Subject: Single-use reagent reservoir, 50 ml

Hello,

Our laboratory customers fill plates with hand-held 8- and 12-channel pipettes. They need an open, disposable reservoir that holds 50 ml of buffer or culture medium on the bench. We plan to sell 1,000,000 a year, each bagged singly and sterile to one in a million.

The reagent is poured in from a bottle or a 50 ml tube, 29.3 mm across. The tips stand in one row at 9 mm pitch and are about 1 mm across at the end. All twelve must reach the liquid together. Reagent is expensive: with 1 ml left on a level bench, it should still stand 2 mm deep under the tips. Users want to read what is left to the nearest 10 ml, and to see a pale pink medium clearly. They also need a flat place for a 30 x 5 mm name label.

Bench space in a safety cabinet is short, so keep within 170 x 80 mm and 30 mm high. A full 50 ml must stand at least 2 mm below the edge. It must not tip when someone leans on the edge, nor crease under a 5 N pinch across its long sides. A row of tips pushed down with 2 N must not dent it. Contents are water-based only, at 4 to 50 °C. It is filled where it is used, and used once.

Everything ends up in contaminated waste, so use no more plastic than the job needs. The bare reservoir, before bagging and sterilising, should cost us no more than 0.10 euro, tooling included.

We are a plastics labware firm. We have injection and blow moulding, sheet and film extrusion, thermoforming, die cutting, welding, printing and a clean packing room. Outside toolmakers and contract sterilisers (steam, gas and radiation) serve us.

Regards,
Purchasing, liquid handling

# The design

**What the brief comes down to**

- Twelve tips at 9 mm span 99 mm between centres, or 100 mm over their ends. The lowest line of the floor must be straight and level for longer than that.
- The liquid weighs little: 50 g x 9.8 = 0.49 N. Handling sets the strength, with a 5 N pinch on the long sides and 2 N from the tips on the floor.
- At a million a year and 0.10 euro each, resin and cycle time matter more than fine detail.

**Getting the last millilitre to twelve tips**

1. *One undivided trough.* Twelve separate wells would suit the pitch, but one poured stream would not fill them evenly, and each would keep its own remainder. In one trough every tip meets the same level.

2. *A V-shaped floor.* For 1 ml to stand 2 mm deep along 106 mm, a flat floor could be only 1000 / (106 x 2) = 4.7 mm wide. That is almost a V already, so two slopes meet in a valley of 1.5 mm radius. One millilitre over about 109 mm of effective length is 9.2 mm² of section, which stands about 2.5 mm deep.

3. *Unequal slopes, 38° in front and 65° behind.* A symmetrical V of the same width and depth holds the same volume at 49° a side. The shallower front slope lies more open to a view from above and spreads the volume marks. The closest pair lies 1.1 / sin 38° = 1.8 mm apart along the slope, against 1.5 mm at 49°.

4. *Length from the tips.* The end walls have 8° of draft and blend into the slopes at 4 mm radius. A 120 mm mouth then leaves about 106 mm of straight valley, 3 mm spare at each end of the row. The size limit allows more, but extra length would only hold reagent beyond the tips.

**Fifty millilitres in a low, narrow body**

5. *Mouth 43.5 mm wide, height 25 mm.* The V section is 43.5 x 24.9 / 2 = 542 mm². Over a mean length of 117.7 mm, less the blends, it holds about 63 ml to the brim. Fifty millilitres stands 2.7 mm below the rim. A 29.3 mm tube has 7 mm to spare on each side.
   - At the full 30 mm height the mouth could shrink to 36 mm, but the trough would be 0.8 times as deep as wide. This one is 0.55, which stretches a formed sheet less.
   - At 20 mm high and this length, the mouth grows to 54 mm, and the body with the same rims and foot comes to 82 mm, over the limit.

6. *Marks that do not hold liquid.* Ten lines, 76 mm long and 0.15 mm deep, show 5 ml steps. Each drops in steeply and runs out on a ramp at 8° to the slope. The ramp still falls at 38 - 8 = 30°, so it drains and tips slide over it.

7. *A label place on the front rim.* The mouth sits towards the back, leaving 3 mm of rim there and 11.5 mm in front. A panel sunk 0.7 mm into the front rim has about 36 x 6 mm of flat floor.

**Standing up and being pinched**

8. *A skirt from the rim to the bench.* The V cannot stand on its own valley. The rim therefore turns down into four walls with 7° of draft, ending in a flat flange of 146 x 72 mm. The rim is 129 x 58 mm, so a hand leaning on it presses at least 7 mm inside the edge of the foot. The flange also keeps the skirt from spreading.

9. *The valley stays off the bench.* Its underside is 0.4 mm up, so the tray rests on its flange and does not rock on the valley. If tips push hard, the bench stops the floor after that 0.4 mm.

10. *Flutes in the skirt.* Four flutes, 2.6 mm deep, stiffen the two end walls. They leave 1.9 mm of the 4.5 mm end rim, so the mouth is unbroken and the overflow level stays at the rim. Three shallower ones, 1.2 mm deep, stand near the ends of the long walls: two in front and one at the rear right.

**One sheet, and which plastic**

11. *Thermoformed rather than injection moulded.* Moulding gives crisper marks and an even wall. But at the 1 mm or so that lets a shell this long fill easily, the same surface would take 23 g instead of 11.5 g, in a dearer steel mould. Nothing in the brief needs that precision. Either way there is no seam to leak.

12. *White high-impact polystyrene (HIPS), 0.8 mm sheet.* It is stiff, cheap and easy to form, and white shows a pale pink medium.
    - PET would work, but at 1.33 against 1.04 g/cm³ the same tray weighs 14.7 g.
    - Polypropylene withstands steam at 121 °C, which distorts polystyrene. It is less stiff and harder to form, and radiation in the sealed bag makes steam unnecessary.

13. *A 0.5 mm mean wall.* The sheet inside the clamp frame, 186 x 112 x 0.8 mm, spreads over about 32,500 mm², which gives 0.5 mm. I estimate 17 MPa midway along the skirt at a 5 N pinch, against an assumed yield of 25 MPa. Bending stress goes with the inverse square of thickness, so 0.4 mm would see 17 x 1.56 = 27 MPa, above that yield.

**Making it**

- *Tool:* raised, milled aluminium with vacuum vents, made 0.5% oversize for shrinkage. The sheet drapes over it, and the underside repeats the top.
- *Plug:* at 0.55 times as deep as wide, the trough needs a foam plug to carry sheet down before the vacuum takes over.
- *Shape:* no undercuts, at least 7° of draft on the skirt, flutes and end walls, and corner and edge radii on the upper face of at least one gauge, 0.8 mm, except at the faint volume lines.
- *Trimming:* a steel-rule die cuts on the flat flange. Its 8 mm corners also spare the bag.
- *Stacking:* the skirt's draft lets trimmed trays nest at 0.5 / sin 7° = 4.1 mm each. At 3° this would be 9.6 mm.
- *Bought in:* bags, cartons and irradiation. The tray has no bought parts.

**From sheet to sealed bag**

1. Heat the sheet, drape it, push in the plug, draw the vacuum, cool, and blow the tray off the tool.
2. Trim the flange and collect the trays in loose stacks.
3. Blow off dust with ionised air. Inspect for pinholes, webs and rocking.
4. Seal each tray in its bag, box and irradiate.

**Check against the brief**

| Target | Verdict |
|---|---|
| 170 x 80 x 30 mm | Met: 146 x 72 x 25 mm |
| 50 ml at least 2 mm below the edge | Met: 2.7 mm |
| Pouring from a 29.3 mm tube | Met: 43.5 mm mouth |
| Row of 8 or 12 tips | Met: about 106 mm of straight valley for 100 mm |
| 1 ml stands 2 mm deep | About 2.5 mm by geometry; whether so little spreads along the whole valley is to be tested |
| Read to 10 ml | 5 ml lines; legibility to be tested |
| Pale pink medium visible | White ground; to be tested with users |
| Label 30 x 5 mm | Met: 36 x 6 mm flat |
| No tipping when leaned on | Met for a push straight down, as the rim lies inside the foot all round; a slanting or heavy lean is to be tested |
| 5 N pinch | Not shown: 17 MPa assumes an even 0.5 mm wall, and a skirt of 0.5 x √(17 / 25) = 0.41 mm would reach yield. To be tested, also on warm trays, with the skirt's thickness measured; if it creases, the sheet must be thicker |
| 2 N from tips | To be tested; the bench limits the movement |
| Water-based contents, 4 to 50 °C | Met: HIPS, rated here for water at 2 to 60 °C |
| Sterility, one in a million | To be validated after irradiation |
| 1,000,000 a year | Suits a roll-fed forming line; output to be tested |
| 0.10 euro | Not costed; served by thin sheet, an aluminium tool, one piece and no joining. Before the tool is ordered, add up 17.3 g of sheet per tray plus its clamped margin (less the value of reusable trim), machine time, labour and the tool's share |
| Little plastic | 11.5 g; no figure was set |

Trade-offs I accept:

- The mass is more than holding liquid alone needs. It buys pinch strength, and a squeeze beyond about 7 N would probably still crease the skirt.
- The trough stretches most. Without the plug I estimate 0.27 mm at the thinnest place; what the plug gains must be measured on first shots.
- The volume lines are on the face away from the tool and will come out faint. This one stays open: if users cannot read them to 10 ml, they must be printed, or made deeper at 10 ml steps only, as the 5 ml spacing leaves no room for longer ramps.
- A full tray spills at about atan(2.7 / 60) = 2.6° of lengthwise tilt, so it must be carried level, with a hand at each end.
- There is no stacking stop, so trays pressed together wedge.

design.py (build123d, millimetres) builds the pieces and their assembly, and ends with product, the parts list, where each made piece names the folder of its shop programs. Its other words: bodies: what moves as one, the first standing still; order: each copy with the way it comes from, and how far; carries: the load of its use; yearly: how many are made in a year; spec: the ratings, loads, sizes and flows of such a product.

FILE: design.py
"""Disposable 50 ml reagent reservoir: one tray, thermoformed from white polystyrene sheet and bagged singly."""
from math import cos, radians, sin, tan

from build123d import *


# Sheet
GAUGE = 0.8  # before forming
WALL = 0.5  # even at its mean, with the sheet that the skirt pulls in from beyond the flange

# Flange, skirt and rim
LENGTH, WIDTH, HEIGHT, FLANGE_R = 146, 72, 25, 8
RIM_L, RIM_W, RIM_R = 129, 58, 4
DRAFT = 7
EDGE_R = 1  # round the rim and at the skirt's foot
DETAIL_R = 0.8  # round the ledges and the label panel

# Trough: its undivided valley takes a row of 12 pipette tips at 9 mm pitch (99 mm)
MOUTH_L, MOUTH_FRONT, MOUTH_BACK = 120, -17.5, 26
FRONT_SLOPE, BACK_SLOPE, END_DRAFT = 38, 65, 8
VALLEY_R, BLEND_R = 1.5, 4
END_WALLS = [Plane((side * MOUTH_L / 2, 0, HEIGHT), z_dir=(-side, 0, tan(radians(END_DRAFT)))) for side in (-1, 1)]

# Volume lines on the front slope: depth under the rim at 5, 10 ... 50 ml
LINE_LEVELS = (17.7, 14.8, 12.6, 10.7, 9.1, 7.6, 6.3, 5, 3.8, 2.7)
LINE_L = 76
# Each drops in steeply and runs out on a ramp that still falls at 30 degrees, so it drains and tips slide on
LINE_DEPTH, LINE_FLOOR, LINE_DROP, LINE_RAMP = 0.15, 0.2, 25, 8
LINE_PLACES = [Location((0, MOUTH_FRONT + level / tan(radians(FRONT_SLOPE)), HEIGHT - level), (-FRONT_SLOPE, 0, 0))
               for level in LINE_LEVELS]

# Flutes that stiffen the skirt: place, radius and depth at the rim, height of the ledge
END_FLUTE_Y, END_FLUTE_R, END_FLUTE_DEPTH, END_LEDGE_Z = 15, 5.5, 2.6, 10
SIDE_FLUTE_X, SIDE_FLUTE_R, SIDE_FLUTE_DEPTH, SIDE_LEDGE_Z = 47.5, 4.5, 1.2, 3.5
SIDE_FLUTE_CORNERS = ((-1, -1), (1, -1), (1, 1))  # front left, front right, rear right
FLUTE_EDGE_R = 1.5

# Label panel in the front rim
PANEL_L, PANEL_W, PANEL_R, PANEL_DEPTH, PANEL_Y, PANEL_DRAFT = 38, 8, 2, 0.7, -23, 40


def slope(angle):
    return tan(radians(angle))


def vee(under):
    """Front edge, apex and back edge (y, z) of the trough's section, `under` below its slopes."""
    front = MOUTH_FRONT - under / sin(radians(FRONT_SLOPE))
    back = MOUTH_BACK + under / sin(radians(BACK_SLOPE))
    depth = (back - front) / (1 / slope(FRONT_SLOPE) + 1 / slope(BACK_SLOPE))
    return (front, HEIGHT), (front + depth / slope(FRONT_SLOPE), HEIGHT - depth), (back, HEIGHT)


def trough(under):
    """The room for the liquid (63 ml to the brim), grown by `under` on all sides."""
    with BuildPart() as room:
        with BuildSketch(Plane.YZ):
            Polygon(*vee(under), align=None)
        extrude(amount=LENGTH / 2, both=True)
        for end_wall in END_WALLS:
            split(bisect_by=end_wall.offset(-under))
        fillet(room.edges().group_by(Axis.Z)[1], BLEND_R + under)
        fillet(room.edges().filter_by_position(Axis.Z, -HEIGHT, HEIGHT / 4), VALLEY_R + under)
    return room.part


def flute(radius, ledge_z, under):
    """An upright hollow with the skirt's draft, from its ledge to the rim."""
    floor = ledge_z - under
    with BuildPart() as hollow:
        with BuildSketch(Plane.XY.offset(floor)):
            Circle(radius - (HEIGHT - floor) * slope(DRAFT) + under / cos(radians(DRAFT)))
        extrude(amount=HEIGHT, taper=-DRAFT)
        fillet(hollow.edges().sort_by(Axis.Z)[0], DETAIL_R + under)
    return hollow.part


def volume_line():
    """A shallow step along X, sunk below the XY plane; +Y is downhill."""
    drop, ramp = LINE_DEPTH / slope(LINE_DROP), LINE_DEPTH / slope(LINE_RAMP)
    with BuildPart() as step:
        with BuildSketch(Plane.XY.offset(-LINE_DEPTH)):
            Rectangle(LINE_L - 2 * drop, LINE_FLOOR)
        with BuildSketch(), Locations((0, (ramp - drop) / 2)):
            Rectangle(LINE_L, drop + LINE_FLOOR + ramp)
        loft(ruled=True)
    return step.part


def form(under=0):
    """The solid below the sheet's upper face (under = 0) or below its tool face (under = WALL)."""
    top, foot = HEIGHT - under, WALL - under
    end_flute = flute(END_FLUTE_R, END_LEDGE_Z, under)
    side_flute = flute(SIDE_FLUTE_R, SIDE_LEDGE_Z, under)
    with BuildPart() as body:
        # Skirt
        with BuildSketch(Plane.XY.offset(foot)):
            RectangleRounded(RIM_L, RIM_W, RIM_R)
            offset(amount=(HEIGHT - foot) * slope(DRAFT) - under / cos(radians(DRAFT)))
        extrude(amount=top - foot, taper=DRAFT)

        # Flutes in the end walls, then in the long walls
        with PolarLocations(RIM_L / 2 + END_FLUTE_R - END_FLUTE_DEPTH, 2), GridLocations(0, 2 * END_FLUTE_Y, 1, 2):
            add(end_flute, mode=Mode.SUBTRACT)
        fillet(body.edges(Select.NEW).filter_by_position(Axis.Z, foot, top - EDGE_R), FLUTE_EDGE_R - under)
        flute_y = RIM_W / 2 + SIDE_FLUTE_R - SIDE_FLUTE_DEPTH
        with Locations([(x * SIDE_FLUTE_X, y * flute_y) for x, y in SIDE_FLUTE_CORNERS]):
            add(side_flute, mode=Mode.SUBTRACT)
        fillet(body.edges(Select.NEW).filter_by_position(Axis.Z, foot, top - EDGE_R), FLUTE_EDGE_R - under)

        # Trough and rounded rim
        add(trough(under), mode=Mode.SUBTRACT)
        fillet(body.faces().sort_by(Axis.Z)[-1].edges(), EDGE_R - under)

        # Label panel
        with BuildSketch(Plane.XY.offset(top)), Locations((0, PANEL_Y)):
            grow = under * slope(45 - PANEL_DRAFT / 2)
            RectangleRounded(PANEL_L + 2 * grow, PANEL_W + 2 * grow, PANEL_R + grow)
        extrude(amount=-PANEL_DEPTH, taper=PANEL_DRAFT, mode=Mode.SUBTRACT)
        floor, *_, lip = body.edges(Select.LAST).group_by(Axis.Z)
        fillet(floor, DETAIL_R + under)
        fillet(lip, DETAIL_R - under)

        # Flange
        with BuildSketch(Plane.XY.offset(foot)):
            RectangleRounded(LENGTH, WIDTH, FLANGE_R)
        extrude(amount=-WALL)
        fillet(body.faces().filter_by(Plane.XY).sort_by(Axis.Z)[1].inner_wires()[0].edges(), EDGE_R + under)

        # Volume lines
        with Locations(LINE_PLACES), Locations((0, 0, -under)):
            add(volume_line(), mode=Mode.SUBTRACT)
    return body.part


def make_tray():
    with BuildPart() as tray:
        add(form())
        add(form(WALL), mode=Mode.SUBTRACT)  # the open underside repeats the top
    return tray.part


if __name__ == "__main__":
    assembly = Compound(children=[
        Location((0, 0, 0)) * make_tray(),  # Tray-1
    ])

# Where tips and fingers touch
_, (VALLEY_Y, VALLEY_AXIS_Z), _ = vee(-VALLEY_R)
VALLEY = Vector(0, VALLEY_Y, VALLEY_AXIS_Z - VALLEY_R)
MIDDLE_GRIP = Vector(0, -RIM_W / 2 - HEIGHT / 2 * slope(DRAFT), HEIGHT / 2)
END_GRIP = MIDDLE_GRIP + (RIM_L / 2 - 2 * RIM_R, 0, 0)  # between flute and corner, where the skirt is stiff

# What the hand feels: weights in N, and the valley's give under the tips
GRAMS, MILLILITRES, N_PER_GRAM = 11.5, 50, 0.0098
EMPTY, LIQUID = GRAMS * N_PER_GRAM, MILLILITRES * N_PER_GRAM
DIP, TIP_PUSH, TIP_GIVE = HEIGHT - VALLEY.Z, 2, 0.02
PINCH = 5  # a firm grip on the long walls; 1 to 3 N lifts the tray
POUR = ((0, MILLILITRES), (3, MILLILITRES), (5, 41), (10, 26), (15, 16), (20, 10), (30, 5), (45, 1.5), (65, 0))  # degrees of tilt, ml left

product = {
    "name": "Disposable 50 ml reagent reservoir",
    "yearly": 1000000,
    "pieces": {"Tray": {"folder": "tray", "material": "HIPS", "finish": "white plastic"}},
    "bodies": {"tray": ["Tray-1"]},
    "order": [{"put": ["Tray-1"]}],
    "carries": [{"on": ["Tray-1"], "newtons": LIQUID}],  # sold empty; the user pours the reagent in
    "spec": {
        "size": [LENGTH, WIDTH, HEIGHT],
        "grams": GRAMS,
        "wetted": ["Tray-1"],
        "meets": ["water"],
        "range_c": [2, 60],
        "loads": [{"on": "Tray-1", "newtons": TIP_PUSH, "way": [0, 0, -1], "at": VALLEY},
                  {"on": "Tray-1", "newtons": PINCH, "way": [0, 1, 0], "at": MIDDLE_GRIP}],
        "acts": [
            {"act": "lift the empty tray and set it down", "mate": "bench", "grip": "Tray-1", "at": MIDDLE_GRIP,
             "by": ["weight"], "curve": [[0, 0], [1, EMPTY], [150, EMPTY]], "source": "worked"},
            {"act": "dip 12 pipette tips to the valley", "mate": "tip 200", "hold": "Tray-1", "at": VALLEY,
             "by": ["Tray-1"], "curve": [[0, 0], [DIP, 0], [DIP + TIP_GIVE, TIP_PUSH]], "source": "worked"},
            {"act": "tilt to gather the remainder", "mate": "bench", "grip": "Tray-1", "at": END_GRIP,
             "by": ["weight"], "curve": [[0, 0], [1, EMPTY / 2], [40, EMPTY / 2]], "source": "worked"},
            {"act": "lift and carry the filled tray, level, by both ends", "mate": "50 ml of water", "grip": "Tray-1", "at": END_GRIP,
             "by": ["weight"], "curve": [[0, 0], [1, EMPTY + LIQUID], [50, EMPTY + LIQUID]], "source": "worked"},
            {"act": "pour out over a rear corner", "mate": "50 ml of water", "grip": "Tray-1", "at": END_GRIP,
             "by": ["weight"], "curve": [[tilt, EMPTY + left * N_PER_GRAM] for tilt, left in POUR], "source": "worked"},  # weight in the hands
        ],
    },
}
